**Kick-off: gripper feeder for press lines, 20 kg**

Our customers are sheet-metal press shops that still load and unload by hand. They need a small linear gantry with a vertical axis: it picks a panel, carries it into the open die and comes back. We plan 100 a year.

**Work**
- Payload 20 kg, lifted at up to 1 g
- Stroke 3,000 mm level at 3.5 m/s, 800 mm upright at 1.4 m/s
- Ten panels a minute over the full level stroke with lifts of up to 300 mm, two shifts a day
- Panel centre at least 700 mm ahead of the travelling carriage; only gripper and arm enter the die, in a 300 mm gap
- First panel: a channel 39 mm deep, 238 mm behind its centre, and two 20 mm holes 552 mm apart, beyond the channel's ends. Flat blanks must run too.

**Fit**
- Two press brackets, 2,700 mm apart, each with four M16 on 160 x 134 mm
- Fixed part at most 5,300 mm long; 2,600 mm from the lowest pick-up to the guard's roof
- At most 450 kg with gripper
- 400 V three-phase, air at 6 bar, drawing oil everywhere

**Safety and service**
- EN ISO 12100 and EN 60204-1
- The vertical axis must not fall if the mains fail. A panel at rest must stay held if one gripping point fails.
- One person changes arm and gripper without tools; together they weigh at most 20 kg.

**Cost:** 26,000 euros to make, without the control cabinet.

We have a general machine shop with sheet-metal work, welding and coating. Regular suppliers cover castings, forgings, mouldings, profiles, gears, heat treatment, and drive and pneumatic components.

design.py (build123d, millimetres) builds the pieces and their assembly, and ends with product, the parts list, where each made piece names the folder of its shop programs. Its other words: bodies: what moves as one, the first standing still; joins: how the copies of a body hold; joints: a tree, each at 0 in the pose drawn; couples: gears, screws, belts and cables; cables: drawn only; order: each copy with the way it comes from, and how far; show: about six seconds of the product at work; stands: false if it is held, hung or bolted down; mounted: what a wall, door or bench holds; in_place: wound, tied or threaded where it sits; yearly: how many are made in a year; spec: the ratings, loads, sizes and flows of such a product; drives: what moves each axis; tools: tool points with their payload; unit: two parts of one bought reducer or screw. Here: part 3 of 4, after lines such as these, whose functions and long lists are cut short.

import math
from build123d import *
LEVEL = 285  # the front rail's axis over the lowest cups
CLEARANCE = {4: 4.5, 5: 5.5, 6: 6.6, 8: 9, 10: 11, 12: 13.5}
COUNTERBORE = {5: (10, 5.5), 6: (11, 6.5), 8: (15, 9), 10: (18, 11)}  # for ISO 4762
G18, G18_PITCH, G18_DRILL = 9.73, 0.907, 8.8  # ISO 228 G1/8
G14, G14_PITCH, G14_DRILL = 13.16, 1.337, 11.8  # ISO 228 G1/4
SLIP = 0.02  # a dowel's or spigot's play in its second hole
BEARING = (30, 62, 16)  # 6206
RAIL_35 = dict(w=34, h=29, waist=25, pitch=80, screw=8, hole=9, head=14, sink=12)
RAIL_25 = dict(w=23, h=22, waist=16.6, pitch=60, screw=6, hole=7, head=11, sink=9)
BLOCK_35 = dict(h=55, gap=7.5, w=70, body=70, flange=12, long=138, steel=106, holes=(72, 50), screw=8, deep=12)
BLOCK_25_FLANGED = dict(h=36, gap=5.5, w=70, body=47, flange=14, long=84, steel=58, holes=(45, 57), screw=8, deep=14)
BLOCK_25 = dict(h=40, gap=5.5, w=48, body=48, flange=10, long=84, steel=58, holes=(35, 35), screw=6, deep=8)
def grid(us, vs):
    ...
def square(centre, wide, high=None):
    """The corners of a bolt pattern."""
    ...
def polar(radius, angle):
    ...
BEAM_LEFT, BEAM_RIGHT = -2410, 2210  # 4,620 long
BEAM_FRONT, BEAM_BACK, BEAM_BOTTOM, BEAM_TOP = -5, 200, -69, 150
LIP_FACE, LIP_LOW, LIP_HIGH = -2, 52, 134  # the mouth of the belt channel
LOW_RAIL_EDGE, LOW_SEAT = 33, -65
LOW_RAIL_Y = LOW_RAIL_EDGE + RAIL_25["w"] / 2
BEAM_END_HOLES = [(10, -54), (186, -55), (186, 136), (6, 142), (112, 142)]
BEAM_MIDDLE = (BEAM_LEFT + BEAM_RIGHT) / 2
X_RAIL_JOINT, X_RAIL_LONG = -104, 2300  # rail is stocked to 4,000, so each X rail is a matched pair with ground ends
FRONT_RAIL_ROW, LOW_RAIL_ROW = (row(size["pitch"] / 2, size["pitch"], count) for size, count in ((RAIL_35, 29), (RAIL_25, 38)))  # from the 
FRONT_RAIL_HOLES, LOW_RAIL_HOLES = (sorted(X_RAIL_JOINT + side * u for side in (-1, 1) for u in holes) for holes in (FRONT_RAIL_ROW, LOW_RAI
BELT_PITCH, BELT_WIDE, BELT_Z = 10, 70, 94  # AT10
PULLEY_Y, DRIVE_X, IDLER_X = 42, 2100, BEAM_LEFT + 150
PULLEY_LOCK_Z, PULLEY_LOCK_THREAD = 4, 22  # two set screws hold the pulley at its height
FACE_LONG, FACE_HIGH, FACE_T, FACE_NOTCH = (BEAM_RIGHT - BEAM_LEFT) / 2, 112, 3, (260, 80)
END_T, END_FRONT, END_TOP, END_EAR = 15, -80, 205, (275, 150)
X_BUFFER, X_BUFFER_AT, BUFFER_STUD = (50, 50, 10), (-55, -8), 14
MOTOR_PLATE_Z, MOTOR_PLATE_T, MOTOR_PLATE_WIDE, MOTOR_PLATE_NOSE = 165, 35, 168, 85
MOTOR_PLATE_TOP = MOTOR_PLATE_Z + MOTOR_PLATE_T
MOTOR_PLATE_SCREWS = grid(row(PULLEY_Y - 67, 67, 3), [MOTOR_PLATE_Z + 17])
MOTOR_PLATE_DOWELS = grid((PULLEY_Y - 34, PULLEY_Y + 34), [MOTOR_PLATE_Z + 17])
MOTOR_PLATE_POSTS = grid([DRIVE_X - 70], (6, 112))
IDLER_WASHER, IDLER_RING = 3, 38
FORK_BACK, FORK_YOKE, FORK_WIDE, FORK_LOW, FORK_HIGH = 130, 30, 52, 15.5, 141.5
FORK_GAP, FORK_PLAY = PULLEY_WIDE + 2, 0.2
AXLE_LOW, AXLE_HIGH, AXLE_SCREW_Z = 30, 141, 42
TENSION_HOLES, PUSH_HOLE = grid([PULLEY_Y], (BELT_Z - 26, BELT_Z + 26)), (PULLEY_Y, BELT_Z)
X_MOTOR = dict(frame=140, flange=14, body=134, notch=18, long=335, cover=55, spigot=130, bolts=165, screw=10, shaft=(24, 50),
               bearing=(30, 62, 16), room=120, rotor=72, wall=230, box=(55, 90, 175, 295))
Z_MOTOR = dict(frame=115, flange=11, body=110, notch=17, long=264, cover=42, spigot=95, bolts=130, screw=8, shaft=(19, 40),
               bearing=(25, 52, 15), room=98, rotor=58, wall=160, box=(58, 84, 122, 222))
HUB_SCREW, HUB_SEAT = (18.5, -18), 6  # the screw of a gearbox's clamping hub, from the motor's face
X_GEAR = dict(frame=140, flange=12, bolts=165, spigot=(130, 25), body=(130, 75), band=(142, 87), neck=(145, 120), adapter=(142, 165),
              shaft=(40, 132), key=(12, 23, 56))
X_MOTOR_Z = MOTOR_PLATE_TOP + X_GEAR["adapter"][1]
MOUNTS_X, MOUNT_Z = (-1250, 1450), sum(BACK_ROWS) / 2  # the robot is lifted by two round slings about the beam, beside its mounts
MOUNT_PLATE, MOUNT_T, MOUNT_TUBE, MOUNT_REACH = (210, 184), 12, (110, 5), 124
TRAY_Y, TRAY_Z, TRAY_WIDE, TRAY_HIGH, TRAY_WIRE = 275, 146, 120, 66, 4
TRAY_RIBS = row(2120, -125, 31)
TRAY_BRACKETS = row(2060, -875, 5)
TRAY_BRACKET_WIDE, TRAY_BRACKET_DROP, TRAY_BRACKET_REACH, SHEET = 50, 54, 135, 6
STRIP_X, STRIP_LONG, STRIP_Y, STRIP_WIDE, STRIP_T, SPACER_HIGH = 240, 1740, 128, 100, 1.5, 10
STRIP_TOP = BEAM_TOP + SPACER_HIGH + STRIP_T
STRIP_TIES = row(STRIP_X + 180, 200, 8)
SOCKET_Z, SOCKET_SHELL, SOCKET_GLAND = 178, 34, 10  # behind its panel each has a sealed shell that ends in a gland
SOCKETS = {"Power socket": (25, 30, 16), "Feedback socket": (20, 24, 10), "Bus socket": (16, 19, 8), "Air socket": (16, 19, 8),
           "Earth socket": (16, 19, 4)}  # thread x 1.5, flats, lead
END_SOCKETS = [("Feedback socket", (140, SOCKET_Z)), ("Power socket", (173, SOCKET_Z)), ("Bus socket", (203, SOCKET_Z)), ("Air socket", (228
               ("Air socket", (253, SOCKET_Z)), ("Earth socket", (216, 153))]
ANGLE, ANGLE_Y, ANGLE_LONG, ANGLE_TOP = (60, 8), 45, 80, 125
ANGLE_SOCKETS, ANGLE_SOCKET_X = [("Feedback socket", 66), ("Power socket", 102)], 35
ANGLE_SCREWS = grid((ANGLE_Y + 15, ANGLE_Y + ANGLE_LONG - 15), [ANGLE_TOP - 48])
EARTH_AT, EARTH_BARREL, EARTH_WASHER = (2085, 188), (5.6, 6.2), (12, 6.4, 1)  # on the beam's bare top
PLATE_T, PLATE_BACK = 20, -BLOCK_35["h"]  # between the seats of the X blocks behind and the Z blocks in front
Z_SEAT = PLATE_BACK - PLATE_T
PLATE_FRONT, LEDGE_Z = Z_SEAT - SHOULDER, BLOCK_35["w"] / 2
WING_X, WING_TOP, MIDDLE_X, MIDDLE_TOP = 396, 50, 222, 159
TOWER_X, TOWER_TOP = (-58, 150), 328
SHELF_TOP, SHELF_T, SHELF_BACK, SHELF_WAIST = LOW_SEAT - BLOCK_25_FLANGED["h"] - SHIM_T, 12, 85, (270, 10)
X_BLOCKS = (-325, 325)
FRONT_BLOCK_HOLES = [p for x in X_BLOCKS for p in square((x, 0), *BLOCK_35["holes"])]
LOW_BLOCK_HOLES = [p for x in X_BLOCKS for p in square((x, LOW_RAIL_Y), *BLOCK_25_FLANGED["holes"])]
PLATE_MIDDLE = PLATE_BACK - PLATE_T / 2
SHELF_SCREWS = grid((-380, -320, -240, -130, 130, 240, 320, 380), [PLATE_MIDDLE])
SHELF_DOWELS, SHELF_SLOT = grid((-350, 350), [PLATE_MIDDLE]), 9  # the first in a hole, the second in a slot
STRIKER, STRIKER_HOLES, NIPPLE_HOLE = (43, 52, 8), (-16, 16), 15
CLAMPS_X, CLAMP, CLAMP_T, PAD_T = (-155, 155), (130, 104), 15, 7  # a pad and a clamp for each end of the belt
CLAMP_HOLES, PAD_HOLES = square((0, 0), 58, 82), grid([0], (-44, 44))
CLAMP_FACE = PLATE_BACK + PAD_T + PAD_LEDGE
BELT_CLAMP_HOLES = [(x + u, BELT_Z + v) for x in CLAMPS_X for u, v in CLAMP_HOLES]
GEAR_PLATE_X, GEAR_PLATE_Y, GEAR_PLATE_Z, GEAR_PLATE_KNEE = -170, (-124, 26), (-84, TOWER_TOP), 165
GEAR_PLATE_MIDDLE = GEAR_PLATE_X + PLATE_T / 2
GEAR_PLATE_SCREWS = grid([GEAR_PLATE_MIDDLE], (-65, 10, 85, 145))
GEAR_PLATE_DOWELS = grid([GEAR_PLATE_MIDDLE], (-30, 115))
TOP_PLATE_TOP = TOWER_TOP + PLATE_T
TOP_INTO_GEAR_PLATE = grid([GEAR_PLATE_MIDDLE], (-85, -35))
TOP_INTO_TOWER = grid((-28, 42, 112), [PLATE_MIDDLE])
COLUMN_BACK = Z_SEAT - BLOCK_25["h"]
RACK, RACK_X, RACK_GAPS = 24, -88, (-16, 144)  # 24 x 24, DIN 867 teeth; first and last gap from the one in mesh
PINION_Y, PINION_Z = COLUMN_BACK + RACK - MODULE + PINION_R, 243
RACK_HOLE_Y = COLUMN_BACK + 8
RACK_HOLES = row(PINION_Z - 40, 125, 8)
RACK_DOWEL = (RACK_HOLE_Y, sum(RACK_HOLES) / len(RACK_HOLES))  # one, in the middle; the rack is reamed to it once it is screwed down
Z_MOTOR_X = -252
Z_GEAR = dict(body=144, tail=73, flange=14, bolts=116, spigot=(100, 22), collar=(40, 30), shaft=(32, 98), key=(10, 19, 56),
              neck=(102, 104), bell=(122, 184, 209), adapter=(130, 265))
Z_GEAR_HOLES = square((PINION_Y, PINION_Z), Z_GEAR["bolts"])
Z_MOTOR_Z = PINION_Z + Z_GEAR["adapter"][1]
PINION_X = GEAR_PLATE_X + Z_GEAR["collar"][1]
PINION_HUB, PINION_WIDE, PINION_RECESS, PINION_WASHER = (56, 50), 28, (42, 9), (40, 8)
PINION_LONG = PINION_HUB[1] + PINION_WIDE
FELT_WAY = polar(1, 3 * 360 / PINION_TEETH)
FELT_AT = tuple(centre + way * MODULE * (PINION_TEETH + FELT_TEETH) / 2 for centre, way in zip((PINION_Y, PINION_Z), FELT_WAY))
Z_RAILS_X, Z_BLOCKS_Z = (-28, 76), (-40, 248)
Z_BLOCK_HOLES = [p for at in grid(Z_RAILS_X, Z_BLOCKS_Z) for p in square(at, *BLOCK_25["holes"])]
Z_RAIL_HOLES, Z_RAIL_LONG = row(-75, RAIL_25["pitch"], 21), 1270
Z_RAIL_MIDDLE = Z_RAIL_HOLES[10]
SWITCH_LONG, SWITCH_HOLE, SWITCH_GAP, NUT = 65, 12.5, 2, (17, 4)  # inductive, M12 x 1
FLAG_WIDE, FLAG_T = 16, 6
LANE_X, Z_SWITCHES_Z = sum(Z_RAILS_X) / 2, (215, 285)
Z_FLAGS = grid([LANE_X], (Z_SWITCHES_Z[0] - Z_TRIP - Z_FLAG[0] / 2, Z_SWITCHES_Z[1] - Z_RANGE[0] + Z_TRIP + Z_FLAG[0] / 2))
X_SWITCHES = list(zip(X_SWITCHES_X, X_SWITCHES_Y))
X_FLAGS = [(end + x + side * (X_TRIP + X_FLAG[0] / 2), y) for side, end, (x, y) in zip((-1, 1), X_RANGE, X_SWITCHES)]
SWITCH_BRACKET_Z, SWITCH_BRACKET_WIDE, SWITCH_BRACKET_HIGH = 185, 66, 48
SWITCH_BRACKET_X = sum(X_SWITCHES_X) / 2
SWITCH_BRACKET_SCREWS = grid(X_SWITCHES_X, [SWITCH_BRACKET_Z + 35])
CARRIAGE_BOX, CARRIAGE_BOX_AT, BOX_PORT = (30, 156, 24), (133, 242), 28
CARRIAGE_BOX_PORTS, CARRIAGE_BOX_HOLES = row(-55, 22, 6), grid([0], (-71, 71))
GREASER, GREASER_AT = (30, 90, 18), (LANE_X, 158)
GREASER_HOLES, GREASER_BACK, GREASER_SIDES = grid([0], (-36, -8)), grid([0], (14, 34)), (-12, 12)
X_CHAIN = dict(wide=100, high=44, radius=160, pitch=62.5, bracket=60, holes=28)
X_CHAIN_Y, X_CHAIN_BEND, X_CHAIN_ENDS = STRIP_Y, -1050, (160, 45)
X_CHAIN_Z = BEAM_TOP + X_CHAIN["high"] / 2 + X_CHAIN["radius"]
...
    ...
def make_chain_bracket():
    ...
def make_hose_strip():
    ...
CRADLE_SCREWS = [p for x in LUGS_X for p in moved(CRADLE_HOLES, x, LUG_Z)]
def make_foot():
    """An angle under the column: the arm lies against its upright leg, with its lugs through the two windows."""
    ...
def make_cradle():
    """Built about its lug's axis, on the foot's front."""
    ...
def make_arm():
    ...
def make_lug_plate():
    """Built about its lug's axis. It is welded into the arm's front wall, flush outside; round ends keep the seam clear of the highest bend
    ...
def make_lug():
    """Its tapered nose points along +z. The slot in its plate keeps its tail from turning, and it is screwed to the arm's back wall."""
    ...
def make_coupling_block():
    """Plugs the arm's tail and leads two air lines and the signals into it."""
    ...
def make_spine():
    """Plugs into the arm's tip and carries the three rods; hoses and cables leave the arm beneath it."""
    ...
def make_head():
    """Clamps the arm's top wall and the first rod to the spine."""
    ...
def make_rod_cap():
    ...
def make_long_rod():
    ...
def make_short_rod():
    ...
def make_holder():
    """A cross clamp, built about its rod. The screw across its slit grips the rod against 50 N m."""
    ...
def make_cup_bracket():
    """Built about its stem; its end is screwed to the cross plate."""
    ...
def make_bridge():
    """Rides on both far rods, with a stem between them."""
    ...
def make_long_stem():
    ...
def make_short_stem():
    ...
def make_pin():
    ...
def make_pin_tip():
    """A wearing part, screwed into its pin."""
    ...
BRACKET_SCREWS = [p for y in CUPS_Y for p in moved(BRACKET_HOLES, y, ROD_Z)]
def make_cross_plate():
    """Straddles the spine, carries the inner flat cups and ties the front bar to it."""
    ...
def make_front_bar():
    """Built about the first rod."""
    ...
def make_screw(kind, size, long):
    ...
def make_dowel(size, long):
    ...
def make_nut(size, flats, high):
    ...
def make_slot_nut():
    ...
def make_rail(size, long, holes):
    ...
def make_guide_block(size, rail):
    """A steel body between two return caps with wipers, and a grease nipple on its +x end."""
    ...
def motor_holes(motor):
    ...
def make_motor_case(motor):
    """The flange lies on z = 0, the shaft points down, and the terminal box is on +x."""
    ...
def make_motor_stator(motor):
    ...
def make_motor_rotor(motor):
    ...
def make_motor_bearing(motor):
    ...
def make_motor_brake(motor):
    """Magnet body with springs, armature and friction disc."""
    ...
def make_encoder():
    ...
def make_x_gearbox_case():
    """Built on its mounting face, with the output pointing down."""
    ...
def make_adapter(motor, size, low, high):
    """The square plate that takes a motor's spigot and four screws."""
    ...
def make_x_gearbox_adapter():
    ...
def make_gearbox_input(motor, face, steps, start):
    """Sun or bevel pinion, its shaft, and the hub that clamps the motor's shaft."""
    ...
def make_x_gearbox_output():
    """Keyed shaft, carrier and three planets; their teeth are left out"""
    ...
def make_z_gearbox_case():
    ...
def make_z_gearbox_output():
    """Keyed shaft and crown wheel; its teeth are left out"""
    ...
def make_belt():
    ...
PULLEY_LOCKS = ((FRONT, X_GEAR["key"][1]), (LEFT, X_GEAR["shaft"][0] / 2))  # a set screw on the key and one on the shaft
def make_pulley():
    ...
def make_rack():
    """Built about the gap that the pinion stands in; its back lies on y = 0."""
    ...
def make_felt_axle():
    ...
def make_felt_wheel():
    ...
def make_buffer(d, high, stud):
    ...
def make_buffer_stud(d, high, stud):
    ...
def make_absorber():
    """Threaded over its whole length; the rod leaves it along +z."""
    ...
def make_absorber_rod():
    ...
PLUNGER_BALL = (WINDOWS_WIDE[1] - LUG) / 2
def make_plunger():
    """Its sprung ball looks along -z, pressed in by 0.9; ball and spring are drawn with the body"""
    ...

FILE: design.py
def make_chain(size, ends, floors, lines):
    """An energy chain, bent about the origin; both runs go along +x, to ends. floors: the side of each end link that is screwed down.
    lines: the place across it and the diameter of each line that its end links clamp."""
    wide, high, radius, pitch, bracket = (size[k] for k in ("wide", "high", "radius", "pitch", "bracket"))
    first, bend = ends[0] - bracket, math.pi * radius
    count = round((first + bend + ends[1] - bracket) / pitch)
    pitch = (first + bend + ends[1] - bracket) / count
    links = []
    for k in range(count):
        s = (k + 0.5) * pitch - first
        turn = math.degrees(min(max(s, 0), bend) / radius)
        x, y = polar(radius, -90 - turn)
        links.append(Location((x + max(-s, s - bend, 0), y), -turn))
    with BuildPart() as chain:
        with BuildSketch(Plane.XY.offset(wide / 2 - CHAIN_SIDE)):  # the side bands
            Circle(radius + high / 2)
            Circle(radius - high / 2, mode=Mode.SUBTRACT)
            Rectangle(2 * radius, 4 * radius, align=(Align.MIN, Align.CENTER), mode=Mode.SUBTRACT)
            for side, end in zip((-1, 1), ends):
                with Locations((end / 2, side * radius)):
                    Rectangle(end, high)
        extrude(amount=CHAIN_SIDE - 1.2)
        with BuildSketch(Plane.XY.offset(wide / 2 - 1.2)):  # each link's outer cheek and pin
            with Locations(links):
                RectangleRounded(pitch - 9, high - 7, 8)
                with Locations((pitch / 5, 0)):
                    Circle(6, mode=Mode.SUBTRACT)
        extrude(amount=1.2)
        mirror(about=Plane.XY)
        with BuildSketch():  # cross bars, and the floor and strain relief of each end link
            with Locations(links):
                with GridLocations(1, high - CHAIN_BAR - 2, 1, 2):
                    Rectangle(pitch / 2, CHAIN_BAR - 1)
            for side, end, floor in zip((-1, 1), ends, floors):
                with Locations((end - bracket / 2, side * radius + floor * (high - CHAIN_BAR) / 2)):
                    Rectangle(bracket, CHAIN_BAR)
                with Locations((end - CHAIN_RELIEF[0], side * radius)):
                    Rectangle(CHAIN_RELIEF[1], high - 2, align=(Align.MAX, Align.CENTER))
        extrude(amount=wide / 2 - CHAIN_SIDE + 1, both=True)
        for side, end, floor in zip((-1, 1), ends, floors):
            drilled(spots((0, floor, 0), side * radius + floor * high / 2, grid([end - bracket / 2], (-size["holes"], size["holes"]))), CLEARANCE[5], CHAIN_BAR)
            for across, d in lines:
                drilled(spots(RIGHT, end - CHAIN_RELIEF[0], [(side * radius, across)]), d, CHAIN_RELIEF[1])
    return chain.part


def make_chain_parts(size, ends, floors, lines):
    """A chain is one bought unit; its fixed part is the first run, its moving part the bend and the other run"""
    whole, inner, parts = make_chain(size, ends, floors, lines), size["high"] / 2 - size["radius"], []
    for side in (-1, 1):
        with BuildPart() as part:
            add(whole)
            split(bisect_by=Plane((0, inner + 0.2 + side * 0.1, 0), z_dir=(0, side, 0)))
        parts.append(part.part)
    return parts


def make_tray():
    """Welded wire mesh: long wires under and beside U-shaped ribs."""
    r, half, long = TRAY_WIRE / 2, TRAY_WIDE / 2, TRAY_RIBS[0] - TRAY_RIBS[-1]
    floor = 3 * r - 0.4
    with BuildPart() as rib:
        with BuildLine(Plane.YZ) as path:
            FilletPolyline((-half, TRAY_HIGH), (-half, floor), (half, floor), (half, TRAY_HIGH), radius=8)
        with BuildSketch(Plane.XY.offset(TRAY_HIGH)):
            with Locations((0, -half)):
                Circle(r)
        sweep(path=path.wire())
    with BuildPart() as tray:
        with BuildSketch(Plane.YZ.offset(TRAY_RIBS[-1] - 4)):
            with Locations(grid((-40, -6, 6, 40), [r]) + grid((0.4 - half - 2 * r, half + 2 * r - 0.4), (TRAY_HIGH / 2, TRAY_HIGH - 3))):
                Circle(r)
        extrude(amount=long + 8)
        with Locations(grid(TRAY_RIBS, [0])):
            add(rib.part)
    return tray.part


def make_socket(thread, flats, lead):
    """Screwed into its panel from the cabinet's side. Its contacts lie in a sealed shell, whose gland grips the robot's lead."""
    back = -END_T - SOCKET_SHELL
    with BuildPart() as socket:
        turned(stepped([(lead + 4, back + SOCKET_GLAND), (thread - 2, -END_T), (thread, 0), (thread - 2, 26)], back))
        drilled(spots(DOWN, back, [(0, 0)]), lead, SOCKET_GLAND)
        hexagon(flats, 0, 6)
        drilled(spots(UP, 26, [(0, 0)]), thread - 6, 14)
        block((thread / 2 - 4.5, thread / 2 - 2), (-1, 1), (12, 26))  # key
    return socket.part


def make_tool_socket():
    """An M12 socket with the angled plug that sits on it."""
    thread, flats, _ = SOCKETS["Bus socket"]
    with BuildPart() as socket:
        turned(stepped([(thread, 0), (15, 22)], -10))
        hexagon(flats, 0, 4)
        with Locations(at((0, 0, 14), RIGHT)):
            Cylinder(6, 24, align=ABOVE)
    return socket.part


def make_switch():
    with BuildPart() as switch:
        turned(stepped([(12, SWITCH_LONG - 8), (9, SWITCH_LONG)], 0))
    return switch.part


def make_carriage_box():
    with BuildPart() as box:
        with BuildSketch():
            RectangleRounded(*CARRIAGE_BOX[:2], 6)
        extrude(amount=CARRIAGE_BOX[2])
        with Locations([(0, y, CARRIAGE_BOX[2]) for y in CARRIAGE_BOX_PORTS]):
            Cylinder(7.5, BOX_PORT, align=ABOVE)  # M12 plugs
        drilled(spots(UP, CARRIAGE_BOX[2], CARRIAGE_BOX_HOLES), CLEARANCE[4], CARRIAGE_BOX[2])
    return box.part


def make_foot_box():
    with BuildPart() as box:
        Box(*FOOT_BOX, align=ABOVE)
        fillet(box.edges().filter_by(Axis.X).group_by(Axis.Z)[-1], 4)
        with Locations(spots(LEFT, -FOOT_BOX[0] / 2, grid(FOOT_BOX_PORTS, [FOOT_BOX[2] / 2]))):
            Cylinder(7.5, 12, align=ABOVE)  # M12 plugs
        drilled(spots(UP, FOOT_BOX[2], FOOT_BOX_HOLES), CLEARANCE[4], FOOT_BOX[2])
        drilled(spots(UP, FOOT_BOX[2], FOOT_BOX_HOLES), 8, 5)
    return box.part


def make_greaser():
    """Shares the grease from one nipple among the four Z blocks and the felt wheel."""
    with BuildPart() as greaser:
        Box(*GREASER, align=ABOVE)
        with Locations(spots(DOWN, 0, GREASER_BACK)):
            Cylinder(5, PLATE_T + 10, align=ABOVE)
        for way in (LEFT, RIGHT):
            with Locations(spots(way, way[0] * GREASER[0] / 2, grid(GREASER_SIDES, [GREASER[2] / 2]))):
                Cylinder(4, 6, align=ABOVE)
        drilled(spots(UP, GREASER[2], GREASER_HOLES), CLEARANCE[5], GREASER[2])
    return greaser.part


def make_knob():
    with BuildPart() as knob:
        with BuildSketch(Plane.XY.offset(KNOB["hub_high"])) as star:  # DIN 6336
            Circle(KNOB["d"] / 2)
            with PolarLocations(KNOB["d"] * 0.56, 7):
                Circle(KNOB["d"] * 0.15, mode=Mode.SUBTRACT)
            fillet(star.vertices(), KNOB["d"] * 0.06)
        extrude(amount=KNOB["high"] - KNOB["hub_high"])
        with Locations((0, 0, KNOB["high"] - KNOB["d"] * 0.9)):
            Sphere(KNOB["d"] * 0.9, mode=Mode.INTERSECT)
        Cylinder(KNOB["hub"] / 2, KNOB["hub_high"], align=ABOVE)
        turned(stepped([KNOB["bush"], (13, 23)], 0), mode=Mode.SUBTRACT)
    return knob.part


def make_knob_stud():
    with BuildPart() as stud:
        turned(stepped([(12, 0), KNOB["bush"], (13, 23)], -KNOB["stud"]))
        chamfer(stud.edges().sort_by(Axis.Z)[0], 1)
    return stud.part


def make_plug():
    hole, head, wall = PLUG[0] / 2, PLUG[1] / 2, ARM[2]
    with BuildPart() as plug:
        turned([(0, 2.5), (head - 3, 2.5), (head, 0), (hole, 0), (hole, -wall), (hole + 0.5, -wall), (hole - 0.6, -wall - 4), (hole - 1.4, -wall - 4), (hole - 1.2, 0), (0, 0)])
        with PolarLocations(hole, 6):
            Box(6, 3, 2 * wall + 4, align=BELOW, mode=Mode.SUBTRACT)  # leaves six catches
    return plug.part


def make_elbow(size):
    """A push-in elbow on a G1/8 stud; its tube leaves along +x."""
    with BuildPart() as elbow:
        turned(stepped([(G18, 0), (size["body"] - 1, size["high"] + size["body"] / 2 - 1)], -6))
        hexagon(13, 0, 3.5)
        with Locations(at((0, 0, size["high"]), RIGHT)):
            Cylinder(size["body"] / 2 - 1, size["reach"], align=ABOVE)
            Cylinder(size["tube"] / 2 + 0.1, size["reach"], align=ABOVE, mode=Mode.SUBTRACT)
        drilled(spots(DOWN, -6, [(0, 0)]), 5, 6 + size["high"])
    return elbow.part


def make_fitting():
    with BuildPart() as fitting:
        turned(stepped([(G18, 0), (13.8, FITTING_HIGH - 2), (12, FITTING_HIGH)], -6, 6))
        drilled(spots(UP, FITTING_HIGH, [(0, 0)]), HOSE + 0.2, 17)
    return fitting.part


def make_cup_fitting():
    with BuildPart() as fitting:
        hexagon(14, -5, 0)
        turned(stepped([(8, -2), (G18, 7.5)], -11))
        drilled(spots(UP, 8, [(0, 0)]), 3.5, 20)
    return fitting.part


def make_cup():
    outside = [(6, -5), (6, -11), (13.8, -16), (13.8, -17.5), (9.6, -22.5), (13.8, -27.5), (13.8, -29), (9.6, -34), (15, -41)]
    with BuildPart() as cup:
        turned(outside + [(r - 2, z) for r, z in outside[::-1]])
    return cup.part


def make_flat_cup_fitting():
    cup = FLAT_CUP
    with BuildPart() as fitting:
        hexagon(17, -cup["hexagon"], 0)
        turned(stepped([(cup["post"], -2), (G14, cup["stud"])], -cup["neck"]))
        drilled(spots(UP, cup["stud"], [(0, 0)]), 6, cup["stud"] + cup["neck"])
    return fitting.part


def make_flat_cup():
    """The pads keep the sheet from being drawn in."""
    r, post, top, lip = FLAT_CUP["d"] / 2, FLAT_CUP["post"] / 2, -FLAT_CUP["hexagon"], -FLAT_CUP["high"]
    roof = lip + 8
    with BuildPart() as cup:
        turned([(post, top), (post + 5, top), (post + 5, top - 8), (0.73 * r, roof + 3.5), (r, lip + 1.2), (r, lip), (0.66 * r, roof), (post, roof)])
        with Locations((0, 0, roof + 1)):
            with PolarLocations(r / 2, 12):
                Box(14, 4, 5, align=BELOW)
    return cup.part


def make_earth_terminal():
    with BuildPart() as terminal:
        turned(stepped([(12, 1)], 0, 6.4))
        block((4, 13), (-2.4, 2.4), (0, 1))
        with Locations(at((12.2, 0, EARTH_BARREL[0] / 2), RIGHT)):
            Cylinder(EARTH_BARREL[0] / 2, EARTH_BARREL[1], align=ABOVE)
    return terminal.part


def make_collar():
    with BuildPart() as collar:
        turned(stepped([COLLAR], 0, STEM))
        drilled(spots(LEFT, -COLLAR[0] / 2, [(0, COLLAR[1] / 2)]), 6, COLLAR[0] / 2)
    return collar.part


def make_ejector():
    """Air and signals enter at -x; three vacuum ports look up."""
    long, wide, high = EJECTOR
    with BuildPart() as ejector:
        Box(*EJECTOR)
        fillet(ejector.edges().filter_by(Axis.Y), 3)
        with Locations(spots(LEFT, -long / 2, grid([0], EJECTOR_INLETS)) + spots(UP, high / 2, grid(EJECTOR_OUTLETS, [0]))):
            Cylinder(6, EJECTOR_PORT, align=ABOVE)
        with Locations(at((long / 2, 0, -8), RIGHT)):
            Cylinder(8, 22, align=ABOVE)  # silencer
        drilled(spots(FRONT, -wide / 2, EJECTOR_HOLES), CLEARANCE[5], wide)
    return ejector.part


def make_sensor():
    with BuildPart() as sensor:
        Box(*SENSOR, align=BELOW)
        fillet(sensor.edges().filter_by(Axis.Y).group_by(Axis.Z)[0], 1)
        drilled(spots(UP, 0, moved(SENSOR_SCREWS, -SENSOR_AT[0], -SENSOR_AT[1])), CLEARANCE[4], SENSOR[2])
    return sensor.part


def make_sensor_eye():
    with BuildPart() as eye:
        block((2 - SENSOR[0] / 2, SENSOR[0] / 2 - 2), (-SENSOR[1] / 2, SENSOR_EYE[0] - SENSOR[1] / 2), (-SENSOR[2], -SENSOR[2] - SENSOR_EYE[1]))
        fillet(eye.edges().filter_by(Axis.Z), 3)
    return eye.part


def make_tie(wide, high, near, far):
    thick, band = TIE_BAND
    with BuildSketch() as bundle:
        Rectangle(wide, high)
        fillet(bundle.vertices().group_by(Axis.Y)[-1], near)
        fillet(bundle.vertices().group_by(Axis.Y)[0], far)
    with BuildPart() as tie:
        with BuildSketch():
            offset(bundle.sketch, thick)
            with Locations((0, high / 2 + 2.6)):
                Rectangle(6, 4)
            add(bundle.sketch, mode=Mode.SUBTRACT)
        extrude(amount=band / 2, both=True)
    return tie.part


# ================================================================ places
DRIVE_AXIS, IDLER_AXIS, PINION_AXIS = (DRIVE_X, PULLEY_Y), (IDLER_X, PULLEY_Y), (PINION_Y, PINION_Z)
RIGHT_FACE, LEFT_FACE = BEAM_RIGHT + END_T, BEAM_LEFT - END_T
X_GEARBOX, X_MOTOR_PLACE = Pos(*DRIVE_AXIS, MOTOR_PLATE_TOP), Pos(*DRIVE_AXIS, X_MOTOR_Z)
Z_GEARBOX, Z_MOTOR_PLACE = Pos(Z_MOTOR_X, *PINION_AXIS), Pos(Z_MOTOR_X, PINION_Y, Z_MOTOR_Z)
IDLER_BEARINGS = (BELT_Z - SLEEVE_LONG / 2 - BEARING[2], BELT_Z + SLEEVE_LONG / 2)
BEARINGS = [Pos(*IDLER_AXIS, z) for z in IDLER_BEARINGS]
X_BUFFERS = spots(LEFT, BEAM_RIGHT, [X_BUFFER_AT]) + spots(RIGHT, BEAM_LEFT, [X_BUFFER_AT])
STRIKERS = [at((way[0] * WING_X, PLATE_MIDDLE, 0), way) for way in (LEFT, RIGHT)]
EARTH_STUD = Pos(*EARTH_AT, BEAM_TOP)
X_CHAIN_PLACE, Z_CHAIN_PLACE = at((X_CHAIN_BEND, X_CHAIN_Y, X_CHAIN_Z), FRONT), at((Z_CHAIN_X, Z_CHAIN_Y, Z_CHAIN_BEND), LEFT, DOWN)
TRAY_CLAMPS, TRAY_CLAMP_Z, TRAY_WASHER = grid(TRAY_BRACKETS, [TRAY_Y]), TRAY_Z + TRAY_WIRE, (17, 6.4, 3)
Z_SWITCHES = grid([LANE_X], Z_SWITCHES_Z)
X_SWITCH_FACE, Z_SWITCH_FACE = BEAM_TOP + FLAG_T + SWITCH_GAP, COLUMN_BACK + FLAG_T + SWITCH_GAP
ABSORBERS = [at((ABSORBER_X, y, z), way) for y, z, way in zip(ABSORBERS_Y, (ABSORBER_HIGH, ABSORBER_LOW), (UP, DOWN))]
ABSORBER_NUTS = [at((ABSORBER_X, y, z), way, BACK) for y, z, way in zip(ABSORBERS_Y, STOP_Z[::-1], (UP, DOWN))]
PLUNGERS = [at((x - LUG / 2 - PLUNGER_BALL, FOOT_FRONT + PLUNGER_AT[0], LUG_Z + PLUNGER_AT[1]), LEFT) for x in LUGS_X]
X_RAILS = [(X_RAIL_JOINT + way[0] * X_RAIL_LONG / 2, way) for way in (LEFT, RIGHT)]
WASHER_X = PINION_X + PINION_LONG - PINION_RECESS[1]
SLOT_SCREWS = CHAIN_BRACKET_SCREWS + LADDER_SCREWS
KNOBS = spots(DOWN, LUG_Z + CRADLE_Z[0] + KNOB_WELL[1], grid(LUGS_X, [KNOB_Y]))
ELBOW_WAY = (polar(1, ELBOW_SLOPE)[0], 0, -polar(1, ELBOW_SLOPE)[1])

TAIL_ELBOWS = [at((ARM_X[0] + x, ARM_Y - TAIL[1] / 2, ARM_Z + TAIL_AIR_Z), FRONT, ELBOW_WAY) for x, _ in TAIL_AIR]
TOOL_SOCKET = at((ARM_X[0] - TAIL[0], ARM_Y, ARM_Z + TAIL_CABLE_Z), LEFT, UP)
HOLDERS, BRACKETS, BRIDGES = grid([RODS_X[0]], CUPS_Y + PINS_Y), grid([BRACKET_X], CUPS_Y), grid([BRIDGE_X], CUPS_Y)
LONG_STEMS, SHORT_STEMS, PINS = grid([STEM_X], CUPS_Y), BRACKETS + BRIDGES, grid([STEM_X], PINS_Y)
CUPS, FLAT_CUPS = spots(UP, STEM_TOP - STEMS["Long stem"], LONG_STEMS), spots(UP, STEM_TOP - STEMS["Short stem"], SHORT_STEMS)
STEM_ELBOWS = [at((*p, STEM_TOP), UP, way) for p, way in zip(LONG_STEMS + SHORT_STEMS, (RIGHT, RIGHT, BACK, FRONT, LEFT, LEFT))]
COLLARS = spots(UP, ROD_Z - HOLDER[1] / 2 - COLLAR[1], LONG_STEMS + PINS) + spots(UP, STEM_TOP, PINS)
EJECTOR_Y = (SPINE_WIDE + EJECTOR[1]) / 2

SCREWS = {  # standard, thread, length, and where each bears; all but the earth, jack, tension and holder screws go in with medium thread lock
    "Front rail screw": ("ISO4762", 8, 30, spots(FRONT, RAIL_35["sink"] - RAIL_35["h"], grid(FRONT_RAIL_HOLES, [0]))),
    "Low rail screw": ("ISO4762", 6, 25, spots(DOWN, LOW_SEAT + RAIL_25["sink"] - RAIL_25["h"], grid(LOW_RAIL_HOLES, [LOW_RAIL_Y]))),
    "Face strip screw": ("ISO7380", 4, 10, spots(FRONT, LIP_FACE - FACE_T, FACE_SCREWS)),
    "Drive end screw": ("ISO4762", 8, 30, spots(RIGHT, RIGHT_FACE, BEAM_END_HOLES)),
    "Idler end screw": ("ISO4762", 8, 30, spots(LEFT, LEFT_FACE, BEAM_END_HOLES)),
    "Motor plate screw": ("ISO4762", 10, 35, spots(RIGHT, RIGHT_FACE, MOTOR_PLATE_SCREWS)),
    "Motor post screw": ("ISO4762", 8, 55, spots(UP, MOTOR_PLATE_TOP - COUNTERBORE[8][1], MOTOR_PLATE_POSTS)),
    "Pulley set screw": ("ISO4026", 8, 16, [Pos(*DRIVE_AXIS, BELT_Z) * spots(way, -seat - 16, [(0, PULLEY_LOCK_Z)])[0] for way, seat in PULLEY_LOCKS]),
    "X gearbox screw": ("ISO4762", 10, 30, spots(UP, MOTOR_PLATE_TOP + X_GEAR["flange"], square(DRIVE_AXIS, X_GEAR["bolts"] / math.sqrt(2)))),
    "X motor screw": ("ISO4762", 10, 30, spots(UP, X_MOTOR_Z + X_MOTOR["flange"], moved(motor_holes(X_MOTOR), *DRIVE_AXIS))),
    "X hub screw": ("ISO4762", 6, 20, spots(BACK, PULLEY_Y + HUB_SEAT, moved([HUB_SCREW], DRIVE_X, X_MOTOR_Z))),
    "Z hub screw": ("ISO4762", 6, 20, spots(BACK, PINION_Y + HUB_SEAT, moved([HUB_SCREW], Z_MOTOR_X, Z_MOTOR_Z))),
    "Axle set screw": ("ISO4026", 8, 10, spots(RIGHT, IDLER_X + (BEARING[0] - SLIP) / 2 + 10, [(PULLEY_Y, AXLE_SCREW_Z)])),
    "Tension screw": ("ISO4762", 10, 55, spots(LEFT, LEFT_FACE, TENSION_HOLES)),
    "Jack screw": ("ISO4017", 10, 50, spots(LEFT, IDLER_X - FORK_BACK - 50, [PUSH_HOLE])),
    "Mount screw": ("ISO4762", 10, 25, spots(BACK, BEAM_BACK + MOUNT_T, MOUNT_SCREWS)),
    "Tray bracket screw": ("ISO4762", 6, 20, spots(BACK, BEAM_BACK + SHEET, TRAY_BRACKET_SCREWS)),
    "Tray screw": ("ISO4762", 6, 14, spots(UP, TRAY_CLAMP_Z + TRAY_WASHER[2], TRAY_CLAMPS)),
    "Cable strip screw": ("ISO4762", 5, 20, spots(UP, STRIP_TOP, STRIP_SCREWS)),
    "Earth screw": ("ISO4762", 6, 12, [EARTH_STUD * Pos(0, 0, 1 + EARTH_WASHER[2])]),
    "Angle screw": ("ISO4762", 6, 20, spots(RIGHT, RIGHT_FACE + ANGLE[1], ANGLE_SCREWS)),
    "X flag screw": ("ISO10642", 5, 12, spots(UP, BEAM_TOP + FLAG_T, X_FLAG_SCREWS)),
    "X chain anchor screw": ("ISO4762", 5, 12, spots(UP, BEAM_TOP + CHAIN_BAR, X_CHAIN_HOLES[0])),
    "Front block screw": ("ISO4762", 8, 20, spots(FRONT, Z_SEAT + COUNTERBORE[8][1], FRONT_BLOCK_HOLES)),
    "Striker screw": ("ISO10642", 6, 20, [place * Pos(0, v, STRIKER[2]) for place in STRIKERS for v in STRIKER_HOLES]),
    "Low block screw": ("ISO4762", 8, 25, spots(DOWN, SHELF_TOP - SHELF_T, LOW_BLOCK_HOLES)),
    "Shelf screw": ("ISO4762", 6, 20, spots(DOWN, SHELF_TOP - SHELF_T + COUNTERBORE[6][1], SHELF_SCREWS)),
    "Belt pad screw": ("ISO10642", 5, 20, spots(FRONT, PLATE_BACK, [p for x in CLAMPS_X for p in moved(PAD_HOLES, x, BELT_Z)])),
    "Belt clamp screw": ("ISO4762", 8, 35, spots(FRONT, Z_SEAT + COUNTERBORE[8][1], BELT_CLAMP_HOLES)),
    "Gear plate screw": ("ISO4762", 8, 30, spots(BACK, PLATE_BACK - COUNTERBORE[8][1], GEAR_PLATE_SCREWS)),
    "Stop block screw": ("ISO4762", 10, 40, spots(BACK, PLATE_BACK, STOP_SCREWS)),
    "Mesh screw": ("ISO4026", 8, 25, spots(BACK, PINION_Y + Z_GEAR["spigot"][0] / 2 + 25, [(GEAR_PLATE_MIDDLE, PINION_Z)])),
    "Z block screw": ("ISO4762", 6, 20, spots(BACK, PLATE_BACK - COUNTERBORE[6][1], Z_BLOCK_HOLES)),
    "Top plate screw": ("ISO4762", 8, 35, spots(UP, TOP_PLATE_TOP, TOP_INTO_GEAR_PLATE + TOP_INTO_TOWER)),
    "Z gearbox screw": ("ISO4762", 8, 30, spots(LEFT, GEAR_PLATE_X - Z_GEAR["flange"], Z_GEAR_HOLES)),
    "Z motor screw": ("ISO4762", 8, 25, spots(UP, Z_MOTOR_Z + Z_MOTOR["flange"], moved(motor_holes(Z_MOTOR), Z_MOTOR_X, PINION_Y))),
    "Pinion screw": ("ISO10642", 10, 30, spots(RIGHT, WASHER_X + PINION_WASHER[1], [PINION_AXIS])),
    "Post screw": ("ISO4762", 6, 16, spots(UP, TOP_PLATE_TOP + SHEET, X_POST_SCREWS + Z_POST_SCREWS)),
    "Switch bracket screw": ("ISO4762", 6, 16, spots(BACK, PLATE_BACK + SHEET, SWITCH_BRACKET_SCREWS)),
    "Carriage box screw": ("ISO4762", 4, 30, spots(BACK, PLATE_BACK + CARRIAGE_BOX[2], moved(CARRIAGE_BOX_HOLES, *CARRIAGE_BOX_AT))),
    "Greaser screw": ("ISO4762", 5, 25, spots(FRONT, Z_SEAT - GREASER[2], moved(GREASER_HOLES, *GREASER_AT))),
    "X chain driver screw": ("ISO4762", 5, 10, spots(UP, X_CHAIN_SEAT + CHAIN_BAR, X_CHAIN_HOLES[1])),
    "Z chain anchor screw": ("ISO4762", 5, 10, spots(BACK, Z_CHAIN_SEATS[0] + CHAIN_BAR, Z_CHAIN_HOLES[0])),
    "Z rail screw": ("ISO4762", 6, 25, spots(BACK, COLUMN_BACK + RAIL_25["h"] - RAIL_25["sink"], grid(Z_RAILS_X, Z_RAIL_HOLES))),
    "Rack screw": ("ISO4762", 6, 25, spots(LEFT, RACK_X + 7, grid([RACK_HOLE_Y], RACK_HOLES))),
    "Z flag screw": ("ISO10642", 5, 16, spots(BACK, COLUMN_BACK + FLAG_T, Z_FLAG_SCREWS)),
    "Z striker screw": ("ISO4762", 10, 40, spots(RIGHT, COLUMN_X + Z_STRIKER[2] - COUNTERBORE[10][1], Z_STRIKER_SCREWS)),
    "Cap screw": ("ISO10642", 8, 35, spots(UP, COLUMN_HIGH + CAP_T, COLUMN_END_HOLES)),
    "Foot screw": ("ISO10642", 8, 30, spots(DOWN, FOOT_UNDER, COLUMN_END_HOLES)),
    "Chain bracket screw": ("ISO4762", 6, 25, spots(FRONT, COLUMN_FRONT - CHAIN_BRACKET_T, CHAIN_BRACKET_SCREWS)),
    "Hose strip screw": ("ISO4762", 6, 25, spots(FRONT, COLUMN_FRONT - LADDER_T, LADDER_SCREWS)),
    "Z chain driver screw": ("ISO4762", 5, 10, spots(BACK, Z_CHAIN_SEATS[1] + CHAIN_BAR, Z_CHAIN_HOLES[1])),
    "Foot box screw": ("ISO4762", 4, 25, spots(UP, COLUMN_LOW + FOOT_BOX[2] - 5, moved(FOOT_BOX_HOLES, *FOOT_BOX_AT))),
    "Cradle screw": ("ISO10642", 6, 25, spots(BACK, FOOT_INSIDE, CRADLE_SCREWS)),
    "Lug screw": ("ISO4762", 10, 20, spots(BACK, ARM_BACK, grid(LUGS_X, [LUG_Z]))),
    "Tail screw": ("ISO4762", 5, 12, spots(BACK, ARM_BACK, moved(TAIL_SCREWS, ARM_X[0], ARM_Z))),
    "Spine screw": ("ISO7380", 6, 16, spots(FRONT, ARM_FRONT, [SPINE_LOCK])),
    "Head screw": ("ISO4762", 8, 40, spots(UP, ARM_TOP + HEAD_HIGH - COUNTERBORE[8][1], grid(HEAD_SCREWS_X, [SPINE_Y]))),
    "Rod cap screw": ("ISO4762", 8, 30, spots(UP, ROD_Z + ROD_CAP[2] - COUNTERBORE[8][1], [(BRIDGE_X, SPINE_Y)])),
    "Cross plate screw": ("ISO4762", 6, 35, spots(UP, CROSS_Z[1], CROSS_SCREWS)),
    "Front bar screw": ("ISO4762", 6, 20, spots(FRONT, CROSS_Y[0] - BAR_T, BAR_SCREWS)),
    "Ejector screw": ("ISO4762", 5, 35, [p for way in (FRONT, BACK) for p in spots(way, SPINE_Y + way[1] * (SPINE_WIDE / 2 + EJECTOR[1]), moved(EJECTOR_HOLES, *EJECTOR_AT))]),
    "Sensor screw": ("ISO4762", 4, 30, spots(DOWN, SENSOR_AT[2] - SENSOR[2], SENSOR_SCREWS)),
    "Cup bracket screw": ("ISO4762", 6, 25, spots(RIGHT, CROSS_X + CROSS_T, BRACKET_SCREWS)),
    "Holder screw": ("ISO4762", 6, 20, spots(UP, STEM_TOP - COUNTERBORE[6][1], moved(HOLDERS, HOLDER_SCREW_X, 0))),
    "Rod set screw": ("ISO4026", 6, 8, spots(LEFT, RODS_X[1] - ROD / 2 - 8, grid(CUPS_Y, [ROD_Z])) + spots(RIGHT, RODS_X[2] + ROD / 2 + 8, grid(CUPS_Y, [ROD_Z]))),
    "Spine set screw": ("ISO4026", 6, 8, spots(DOWN, ROD_Z - ROD / 2 - 8, [(RODS_X[0], SPINE_Y)])),
    "Bar set screw": ("ISO4026", 6, 8, spots(UP, ROD_Z + ROD / 2 + 8, [(RODS_X[0], CROSS_Y[0] - BAR_T / 2)])),
    "Collar set screw": ("ISO4026", 6, 8, [place * at((-STEM / 2 - 8, 0, COLLAR[1] / 2), LEFT) for place in COLLARS]),
    "Stem set screw": ("ISO4026", 6, 8, spots(RIGHT, STEM_X + STEM / 2 + 8, grid(CUPS_Y + PINS_Y, [ROD_Z])) + spots(LEFT, BRACKET_X - STEM / 2 - 8, grid(CUPS_Y, [ROD_Z]))
                       + [at((x, y - STEM / 2 - 8, ROD_Z), FRONT) for x, y in BRIDGES]),
}
DOWELS = {  # diameter, length, and the end that is pressed in
    "Motor plate dowel": (8, 24, spots(RIGHT, BEAM_RIGHT - 14, MOTOR_PLATE_DOWELS)),
    "Stop block dowel": (8, 24, spots(BACK, PLATE_FRONT - 14, [STOP_DOWEL])),
    "Gear plate dowel": (8, 24, spots(BACK, PLATE_FRONT - 14, GEAR_PLATE_DOWELS)),
    "Shelf dowel": (6, 20, spots(DOWN, SHELF_TOP + 12, SHELF_DOWELS)),
    "Rack dowel": (6, 24, spots(LEFT, RACK_RIB[1], [RACK_DOWEL])),
}
SOCKET_PLACES = {name: spots(RIGHT, RIGHT_FACE, [place for n, place in END_SOCKETS if n == name])
                 + spots(DOWN, ANGLE_TOP - ANGLE[1], [(RIGHT_FACE + ANGLE_SOCKET_X, y) for n, y in ANGLE_SOCKETS if n == name]) for name in SOCKETS}


def each(places, piece):
    return [place * piece for place in places]


def screws(name):
    *size, places = SCREWS[name]
    return each(places, make_screw(*size))


def dowels(name):
    *size, places = DOWELS[name]
    return each(places, make_dowel(*size))


def sockets(name):
    return each(SOCKET_PLACES[name], make_socket(*SOCKETS[name]))


def on_bundle(leg, share):
    start, end = Vector(BUNDLE[leg]), Vector(BUNDLE[leg + 1])
    return Location(Plane(start + (end - start) * share, x_dir=(end - start).cross(Vector(BACK)), z_dir=end - start))


if __name__ == "__main__":
    x_chain = make_chain_parts(X_CHAIN, [x - X_CHAIN_BEND for x in X_CHAIN_ENDS], (-1, -1), [(X_CHAIN_Y - y, LANE_D[lane]) for lane, y in X_LANES.items()])
    z_chain = make_chain_parts(Z_CHAIN, [Z_CHAIN_BEND - z for z in Z_CHAIN_ENDS], (1, 1), [(Z_CHAIN_X - x, LANE_D[lane]) for lane, x in Z_LANES.items()])
    switch, lock_nut = make_switch(), make_nut(12, *NUT)
    assembly = Compound(children=[
        make_beam(),  # Beam-1
        *each([at((x, 0, 0), FRONT, way) for x, way in X_RAILS], make_rail(RAIL_35, X_RAIL_LONG, [u - X_RAIL_LONG / 2 for u in FRONT_RAIL_ROW])),  # Front rail
        *each([at((x, LOW_RAIL_Y, LOW_SEAT), DOWN, way) for x, way in X_RAILS], make_rail(RAIL_25, X_RAIL_LONG, [u - X_RAIL_LONG / 2 for u in LOW_RAIL_ROW])),  # Low rail
        *each([at((BEAM_MIDDLE, LIP_FACE, BELT_Z), FRONT, way) for way in (LEFT, RIGHT)], make_face_strip()),  # Face strip
        Pos(BEAM_RIGHT, 0, 0) * make_drive_end_plate(),  # Drive end plate-1
        Pos(LEFT_FACE, 0, 0) * make_idler_end_plate(),  # Idler end plate-1
        *each(X_BUFFERS, make_buffer(*X_BUFFER)),  # X buffer
        *each(X_BUFFERS, make_buffer_stud(*X_BUFFER)),  # X buffer stud
        Pos(*DRIVE_AXIS, MOTOR_PLATE_Z) * make_motor_plate(),  # Motor plate-1
        *each(spots(UP, BEAM_TOP, MOTOR_PLATE_POSTS), make_ring(16, 8.4, MOTOR_PLATE_Z - BEAM_TOP)),  # Motor post
        *each(BEARINGS, make_ring(BEARING[1], 46.1, BEARING[2])),  # Bearing outer ring
        *each(BEARINGS, make_ring(46, BEARING[0], BEARING[2])),  # Bearing inner ring
        Pos(*DRIVE_AXIS, BELT_Z) * make_pulley(),  # Pulley-1
        Pos((DRIVE_X + IDLER_X) / 2, PULLEY_Y, BELT_Z - BELT_WIDE / 2) * make_belt(),  # Belt-1
        Pos(*IDLER_AXIS, BELT_Z) * make_fork(),  # Fork-1
        Pos(*IDLER_AXIS, BELT_Z) * make_idler(),  # Idler-1
        Pos(*IDLER_AXIS, AXLE_LOW) * make_idler_axle(),  # Idler axle-1
        Pos(*IDLER_AXIS, BELT_Z - SLEEVE_LONG / 2) * make_idler_sleeve(),  # Idler sleeve-1
        *each([Pos(*IDLER_AXIS, z) for z in (BELT_Z - FORK_GAP / 2, BELT_Z + FORK_GAP / 2 - IDLER_WASHER)], make_idler_washer()),  # Idler washer
        at((LEFT_FACE, *PUSH_HOLE), LEFT) * make_nut(10, 16, 8.4),  # Jack nut-1
        X_GEARBOX * make_x_gearbox_case(),  # X gearbox case-1
        X_GEARBOX * make_x_gearbox_adapter(),  # X gearbox adapter-1
        X_GEARBOX * make_x_gearbox_output(),  # X gearbox output-1
        X_GEARBOX * make_gearbox_input(X_MOTOR, X_GEAR["adapter"][1], [(16, 76), (40, 103)], 48),  # X gearbox input-1
        *each([X_GEARBOX * Pos(0, 0, z) for z in (-20, 14)], make_ring(90, 50, 20)),  # X gearbox bearing
        X_MOTOR_PLACE * make_motor_case(X_MOTOR),  # X motor case-1
        X_MOTOR_PLACE * make_motor_stator(X_MOTOR),  # X motor stator-1
        X_MOTOR_PLACE * make_motor_rotor(X_MOTOR),  # X motor rotor-1
        *each([X_MOTOR_PLACE * Pos(0, 0, z) for z in (4, X_MOTOR["wall"])], make_motor_bearing(X_MOTOR)),  # X motor bearing
        X_MOTOR_PLACE * Pos(0, 0, X_MOTOR["long"] - 84) * make_motor_brake(X_MOTOR),  # X brake-1
        X_MOTOR_PLACE * Pos(0, 0, X_MOTOR["long"] - 38) * make_encoder(),  # X encoder-1
        *each(spots(BACK, BEAM_BACK, grid(MOUNTS_X, [MOUNT_Z])), make_mount_base()),  # Mount base
        *each(spots(BACK, BEAM_BACK + MOUNT_T, grid(MOUNTS_X, [MOUNT_Z])), make_mount_tube()),  # Mount tube
        *each(spots(BACK, BEAM_BACK + MOUNT_T + MOUNT_REACH, grid(MOUNTS_X, [MOUNT_Z])), make_mount_flange()),  # Mount flange
        *each(spots(UP, TRAY_Z, grid(TRAY_BRACKETS, [BEAM_BACK])), make_tray_bracket()),  # Tray bracket
        Pos(0, TRAY_Y, TRAY_Z) * make_tray(),  # Wire tray-1
        *each(spots(UP, TRAY_CLAMP_Z, TRAY_CLAMPS), make_ring(*TRAY_WASHER)),  # Tray washer
        Pos(STRIP_X, STRIP_Y, BEAM_TOP + SPACER_HIGH) * make_cable_strip(),  # Cable strip-1
        *each(spots(UP, BEAM_TOP, STRIP_SCREWS), make_ring(10, 5.3, SPACER_HIGH)),  # Strip spacer
        *each([at((x, STRIP_Y + 10, BEAM_TOP + SPACER_HIGH + BEAM_TIE[1] / 2), RIGHT) for x in STRIP_TIES], make_tie(*BEAM_TIE)),  # Beam tie
        Pos(RIGHT_FACE, ANGLE_Y, ANGLE_TOP) * make_socket_angle(),  # Socket angle-1
        EARTH_STUD * make_earth_terminal(),  # Earth terminal-1
        EARTH_STUD * Pos(0, 0, 1) * make_ring(*EARTH_WASHER),  # Earth washer-1
        *sockets("Power socket"),  # Power socket
        *sockets("Feedback socket"),  # Feedback socket
        *sockets("Bus socket"),  # Bus socket
        *sockets("Air socket"),  # Air socket
        *sockets("Earth socket"),  # Earth socket
        *each(spots(UP, BEAM_TOP, X_FLAGS), make_x_flag()),  # X flag
        X_CHAIN_PLACE * x_chain[0],  # X chain fixed part-1
        X_CHAIN_PLACE * x_chain[1],  # X chain moving part-1

        *each([at((x, 0, 0), FRONT, (x, 0, 0)) for x in X_BLOCKS], make_guide_block(BLOCK_35, RAIL_35)),  # Front block
        *each([at((x, LOW_RAIL_Y, LOW_SEAT), DOWN, (x, 0, 0)) for x in X_BLOCKS], make_guide_block(BLOCK_25_FLANGED, RAIL_25)),  # Low block
        Pos(0, PLATE_BACK, 0) * make_carriage_plate(),  # Carriage plate-1
        Pos(0, 0, SHELF_TOP) * make_shelf(),  # Shelf-1
        *each(spots(UP, SHELF_TOP, grid(X_BLOCKS, [LOW_RAIL_Y])), make_low_block_shim()),  # Low block shim
        *each(STRIKERS, make_striker()),  # Striker
        *each(spots(BACK, PLATE_BACK, grid(CLAMPS_X, [BELT_Z])), make_belt_pad()),  # Belt pad
        *each(spots(FRONT, CLAMP_FACE, grid(CLAMPS_X, [BELT_Z])), make_belt_clamp()),  # Belt clamp
        Pos(GEAR_PLATE_X, 0, 0) * make_gear_plate(),  # Gear plate-1
        Pos(0, 0, TOWER_TOP) * make_top_plate(),  # Top plate-1
        Pos(ABSORBER_X, PLATE_FRONT, 0) * make_stop_block(),  # Stop block-1
        *each(ABSORBERS, make_absorber()),  # Shock absorber
        *each(ABSORBERS, make_absorber_rod()),  # Shock absorber rod
        *each(ABSORBER_NUTS, make_nut(ABSORBER["d"], *ABSORBER["nut"])),  # Shock absorber nut
        *each([at((x, COLUMN_BACK, z), BACK, (0, 0, -z)) for x, z in grid(Z_RAILS_X, Z_BLOCKS_Z)], make_guide_block(BLOCK_25, RAIL_25)),  # Z block
        Z_GEARBOX * make_z_gearbox_case(),  # Z gearbox case-1
        Z_GEARBOX * make_adapter(Z_MOTOR, Z_GEAR["adapter"][0], Z_GEAR["bell"][2], Z_GEAR["adapter"][1]),  # Z gearbox adapter-1
        Z_GEARBOX * make_z_gearbox_output(),  # Z gearbox output-1
        Z_GEARBOX * make_gearbox_input(Z_MOTOR, Z_GEAR["adapter"][1], [(12, 46), (15, 62), (30, 172)], 34),  # Z gearbox input-1
        *each([Z_GEARBOX * at((x, 0, 0), RIGHT) for x in (-60, 78)], make_ring(80, 40, 18)),  # Z gearbox bearing
        Z_MOTOR_PLACE * make_motor_case(Z_MOTOR),  # Z motor case-1
        Z_MOTOR_PLACE * make_motor_stator(Z_MOTOR),  # Z motor stator-1
        Z_MOTOR_PLACE * make_motor_rotor(Z_MOTOR),  # Z motor rotor-1
        *each([Z_MOTOR_PLACE * Pos(0, 0, z) for z in (4, Z_MOTOR["wall"])], make_motor_bearing(Z_MOTOR)),  # Z motor bearing
        Z_MOTOR_PLACE * Pos(0, 0, Z_MOTOR["long"] - 84) * make_motor_brake(Z_MOTOR),  # Z brake-1
        Z_MOTOR_PLACE * Pos(0, 0, Z_MOTOR["long"] - 38) * make_encoder(),  # Z encoder-1
        at((PINION_X, *PINION_AXIS), RIGHT, FRONT) * make_pinion(),  # Pinion-1
        at((WASHER_X, *PINION_AXIS), RIGHT) * make_pinion_washer(),  # Pinion washer-1
        at((GEAR_PLATE_X + PLATE_T, *FELT_AT), RIGHT) * make_felt_axle(),  # Felt wheel axle-1
        at((RACK_X, *FELT_AT), RIGHT, (0, -FELT_WAY[0], -FELT_WAY[1])) * make_felt_wheel(),  # Felt wheel-1

        Pos(X_POST_X, 0, TOP_PLATE_TOP) * make_x_chain_post(),  # X chain post-1
        Pos(Z_POST_X[0], 0, TOP_PLATE_TOP) * make_z_chain_post(),  # Z chain post-1
        Pos(SWITCH_BRACKET_X, PLATE_BACK, SWITCH_BRACKET_Z) * make_switch_bracket(),  # Switch bracket-1
        *each(spots(UP, X_SWITCH_FACE, X_SWITCHES), switch),  # X switch
        *each(spots(UP, SWITCH_BRACKET_Z + SHEET, X_SWITCHES) + spots(DOWN, SWITCH_BRACKET_Z, X_SWITCHES), lock_nut),  # X switch nut
        *each(spots(BACK, Z_SWITCH_FACE, Z_SWITCHES), switch),  # Z switch
        *each(spots(BACK, PLATE_BACK, Z_SWITCHES) + spots(FRONT, Z_SEAT, Z_SWITCHES), lock_nut),  # Z switch nut
        *each(spots(BACK, PLATE_BACK, [CARRIAGE_BOX_AT]), make_carriage_box()),  # Carriage box
        *each(spots(FRONT, Z_SEAT, [GREASER_AT]), make_greaser()),  # Grease distributor
        Z_CHAIN_PLACE * z_chain[0],  # Z chain fixed part-1
        Z_CHAIN_PLACE * z_chain[1],  # Z chain moving part-1

        make_column(),  # Column-1
        *each([at((x, COLUMN_BACK, Z_RAIL_MIDDLE), BACK, UP) for x in Z_RAILS_X], make_rail(RAIL_25, Z_RAIL_LONG, [z - Z_RAIL_MIDDLE for z in Z_RAIL_HOLES])),  # Z rail
        Pos(RACK_X, COLUMN_BACK, PINION_Z) * make_rack(),  # Rack-1
        *each([at((x, COLUMN_BACK, z), BACK, UP) for x, z in Z_FLAGS], make_z_flag()),  # Z flag
        Pos(0, 0, COLUMN_HIGH) * make_cap(),  # Cap-1
        at((COLUMN_X, *Z_STRIKER_AT), RIGHT) * make_z_striker(),  # Z striker-1
        *each(spots(FRONT, COLUMN_FRONT, [TYPE_PLATE_AT]), make_type_plate()),  # Type plate
        *each(spots(FRONT, RECESS_FLOOR + SLOT[1], SLOT_SCREWS), make_slot_nut()),  # Slot nut
        *each(spots(FRONT, RECESS_FLOOR, SLOT_SCREWS), make_ring(16, 6.4, SPACER_HIGH)),  # Column spacer
        Pos(0, COLUMN_FRONT, CHAIN_BRACKET_Z) * make_chain_bracket(),  # Chain bracket-1
        at((SLOT_X, COLUMN_FRONT, LADDER_LOW), FRONT, UP) * make_hose_strip(),  # Hose strip-1
        *each([at((BUNDLE_X - 0.9, BUNDLE_Y + 0.8, z), UP, LEFT) for z in LADDER_TIES], make_tie(*COLUMN_TIE)),  # Column tie
        *each([on_bundle(*tie) for tie in BUNDLE_TIES], make_tie(*LOOP_TIE)),  # Loop tie
        Pos(0, FOOT_FRONT, COLUMN_LOW) * make_foot(),  # Foot-1
        Pos(*FOOT_BOX_AT, COLUMN_LOW) * make_foot_box(),  # Foot box-1
        *each(spots(UP, LUG_Z, grid(LUGS_X, [FOOT_FRONT])), make_cradle()),  # Cradle
        *each(PLUNGERS, make_plunger()),  # Cradle plunger
        *each(KNOBS, make_knob()),  # Star knob
        *each(KNOBS, make_knob_stud()),  # Star knob stud

        Pos(0, ARM_Y, ARM_Z) * make_arm(),  # Arm-1
        *each(spots(FRONT, FOOT_INSIDE, grid(LUGS_X, [LUG_Z])), make_lug_plate()),  # Lug plate
        *each(spots(FRONT, FOOT_INSIDE, grid(LUGS_X, [LUG_Z])), make_lug()),  # Lug
        at((PLUG_X, ARM_FRONT, ARM_Z), FRONT) * make_plug(),  # Hole plug-1
        Pos(ARM_X[0], ARM_Y, ARM_Z) * make_coupling_block(),  # Coupling block-1
        *each(TAIL_ELBOWS, make_elbow(ELBOW_8)),  # Air elbow
        *each(spots(RIGHT, ARM_X[0] + TONGUE, [(ARM_Y + y, ARM_Z + TAIL_AIR_Z) for _, y in TAIL_AIR]), make_fitting()),  # Air fitting
        TOOL_SOCKET * make_tool_socket(),  # Tool socket-1
        Pos(SPINE_X[0], SPINE_Y, SPINE_TOP) * make_spine(),  # Spine-1
        Pos(HEAD_X[0], SPINE_Y, ARM_TOP) * make_head(),  # Head-1
        Pos(BRIDGE_X, SPINE_Y, ROD_Z) * make_rod_cap(),  # Rod cap-1
        *each(spots(BACK, SPINE_Y, grid(RODS_X[:2], [ROD_Z])), make_long_rod()),  # Long rod
        at((RODS_X[2], SPINE_Y, ROD_Z), BACK) * make_short_rod(),  # Short rod-1
        *each(spots(UP, ROD_Z, HOLDERS), make_holder()),  # Holder
        *each(spots(UP, ROD_Z, BRIDGES), make_bridge()),  # Bridge
        *each(spots(UP, ROD_Z, BRACKETS), make_cup_bracket()),  # Cup bracket
        *each(spots(UP, STEM_TOP, LONG_STEMS), make_long_stem()),  # Long stem
        *each(spots(UP, STEM_TOP, SHORT_STEMS), make_short_stem()),  # Short stem
        *each(CUPS, make_cup_fitting()),  # Cup fitting
        *each(CUPS, make_cup()),  # Suction cup
        *each(FLAT_CUPS, make_flat_cup_fitting()),  # Flat cup fitting
        *each(FLAT_CUPS, make_flat_cup()),  # Flat cup
        *each(STEM_ELBOWS, make_elbow(ELBOW_6)),  # Vacuum elbow
        *each(spots(UP, PIN_TOP, PINS), make_pin()),  # Locating pin
        *each(spots(UP, PIN_TOP - PIN_LONG, PINS), make_pin_tip()),  # Pin tip
        *each(COLLARS, make_collar()),  # Collar
        Pos(CROSS_X, 0, 0) * make_cross_plate(),  # Cross plate-1
        Pos(RODS_X[0], CROSS_Y[0], ROD_Z) * make_front_bar(),  # Front bar-1
        *each([Pos(EJECTOR_AT[0], SPINE_Y + side * EJECTOR_Y, EJECTOR_AT[1]) for side in (-1, 1)], make_ejector()),  # Ejector
        Pos(*SENSOR_AT) * make_sensor(),  # Blank sensor-1
        Pos(*SENSOR_AT) * make_sensor_eye(),  # Blank sensor face-1

        *screws("Front rail screw"),  # Front rail screw
        *screws("Low rail screw"),  # Low rail screw
        *screws("Face strip screw"),  # Face strip screw
        *screws("Drive end screw"),  # Drive end screw
        *screws("Idler end screw"),  # Idler end screw
        *screws("Motor plate screw"),  # Motor plate screw
        *screws("Motor post screw"),  # Motor post screw
        *screws("Pulley set screw"),  # Pulley set screw
        *screws("X gearbox screw"),  # X gearbox screw
        *screws("X motor screw"),  # X motor screw
        *screws("X hub screw"),  # X hub screw
        *screws("Z hub screw"),  # Z hub screw
        *screws("Axle set screw"),  # Axle set screw
        *screws("Tension screw"),  # Tension screw
        *screws("Jack screw"),  # Jack screw
        *screws("Mount screw"),  # Mount screw
        *screws("Tray bracket screw"),  # Tray bracket screw
        *screws("Tray screw"),  # Tray screw
        *screws("Cable strip screw"),  # Cable strip screw
        *screws("Earth screw"),  # Earth screw
        *screws("Angle screw"),  # Angle screw
        *screws("X flag screw"),  # X flag screw
        *screws("X chain anchor screw"),  # X chain anchor screw
        *screws("Front block screw"),  # Front block screw
        *screws("Striker screw"),  # Striker screw
        *screws("Low block screw"),  # Low block screw
        *screws("Shelf screw"),  # Shelf screw
        *screws("Belt pad screw"),  # Belt pad screw
        *screws("Belt clamp screw"),  # Belt clamp screw
        *screws("Gear plate screw"),  # Gear plate screw
        *screws("Stop block screw"),  # Stop block screw
        *screws("Mesh screw"),  # Mesh screw
        *screws("Z block screw"),  # Z block screw
        *screws("Top plate screw"),  # Top plate screw
        *screws("Z gearbox screw"),  # Z gearbox screw
        *screws("Z motor screw"),  # Z motor screw
        *screws("Pinion screw"),  # Pinion screw
        *screws("Post screw"),  # Post screw
        *screws("Switch bracket screw"),  # Switch bracket screw
        *screws("Carriage box screw"),  # Carriage box screw
        *screws("Greaser screw"),  # Greaser screw
        *screws("X chain driver screw"),  # X chain driver screw
        *screws("Z chain anchor screw"),  # Z chain anchor screw
        *screws("Z rail screw"),  # Z rail screw
        *screws("Rack screw"),  # Rack screw
        *screws("Z flag screw"),  # Z flag screw
        *screws("Z striker screw"),  # Z striker screw
        *screws("Cap screw"),  # Cap screw
        *screws("Foot screw"),  # Foot screw
        *screws("Chain bracket screw"),  # Chain bracket screw
        *screws("Hose strip screw"),  # Hose strip screw
        *screws("Z chain driver screw"),  # Z chain driver screw
        *screws("Foot box screw"),  # Foot box screw
        *screws("Cradle screw"),  # Cradle screw
        *screws("Lug screw"),  # Lug screw
        *screws("Tail screw"),  # Tail screw
        *screws("Spine screw"),  # Spine screw
        *screws("Head screw"),  # Head screw
        *screws("Rod cap screw"),  # Rod cap screw
        *screws("Cross plate screw"),  # Cross plate screw
        *screws("Front bar screw"),  # Front bar screw
        *screws("Ejector screw"),  # Ejector screw
        *screws("Sensor screw"),  # Sensor screw
        *screws("Cup bracket screw"),  # Cup bracket screw
        *screws("Holder screw"),  # Holder screw
        *screws("Rod set screw"),  # Rod set screw
        *screws("Spine set screw"),  # Spine set screw
        *screws("Bar set screw"),  # Bar set screw
        *screws("Collar set screw"),  # Collar set screw
        *screws("Stem set screw"),  # Stem set screw
        *dowels("Motor plate dowel"),  # Motor plate dowel
        *dowels("Stop block dowel"),  # Stop block dowel
        *dowels("Gear plate dowel"),  # Gear plate dowel
        *dowels("Shelf dowel"),  # Shelf dowel
        *dowels("Rack dowel"),  # Rack dowel
    ])
    assembly.location = Pos(0, 0, LEVEL)


# ================================================================ lines
def lifted(point):
    x, y, z = point
    return [x, y, z + LEVEL]
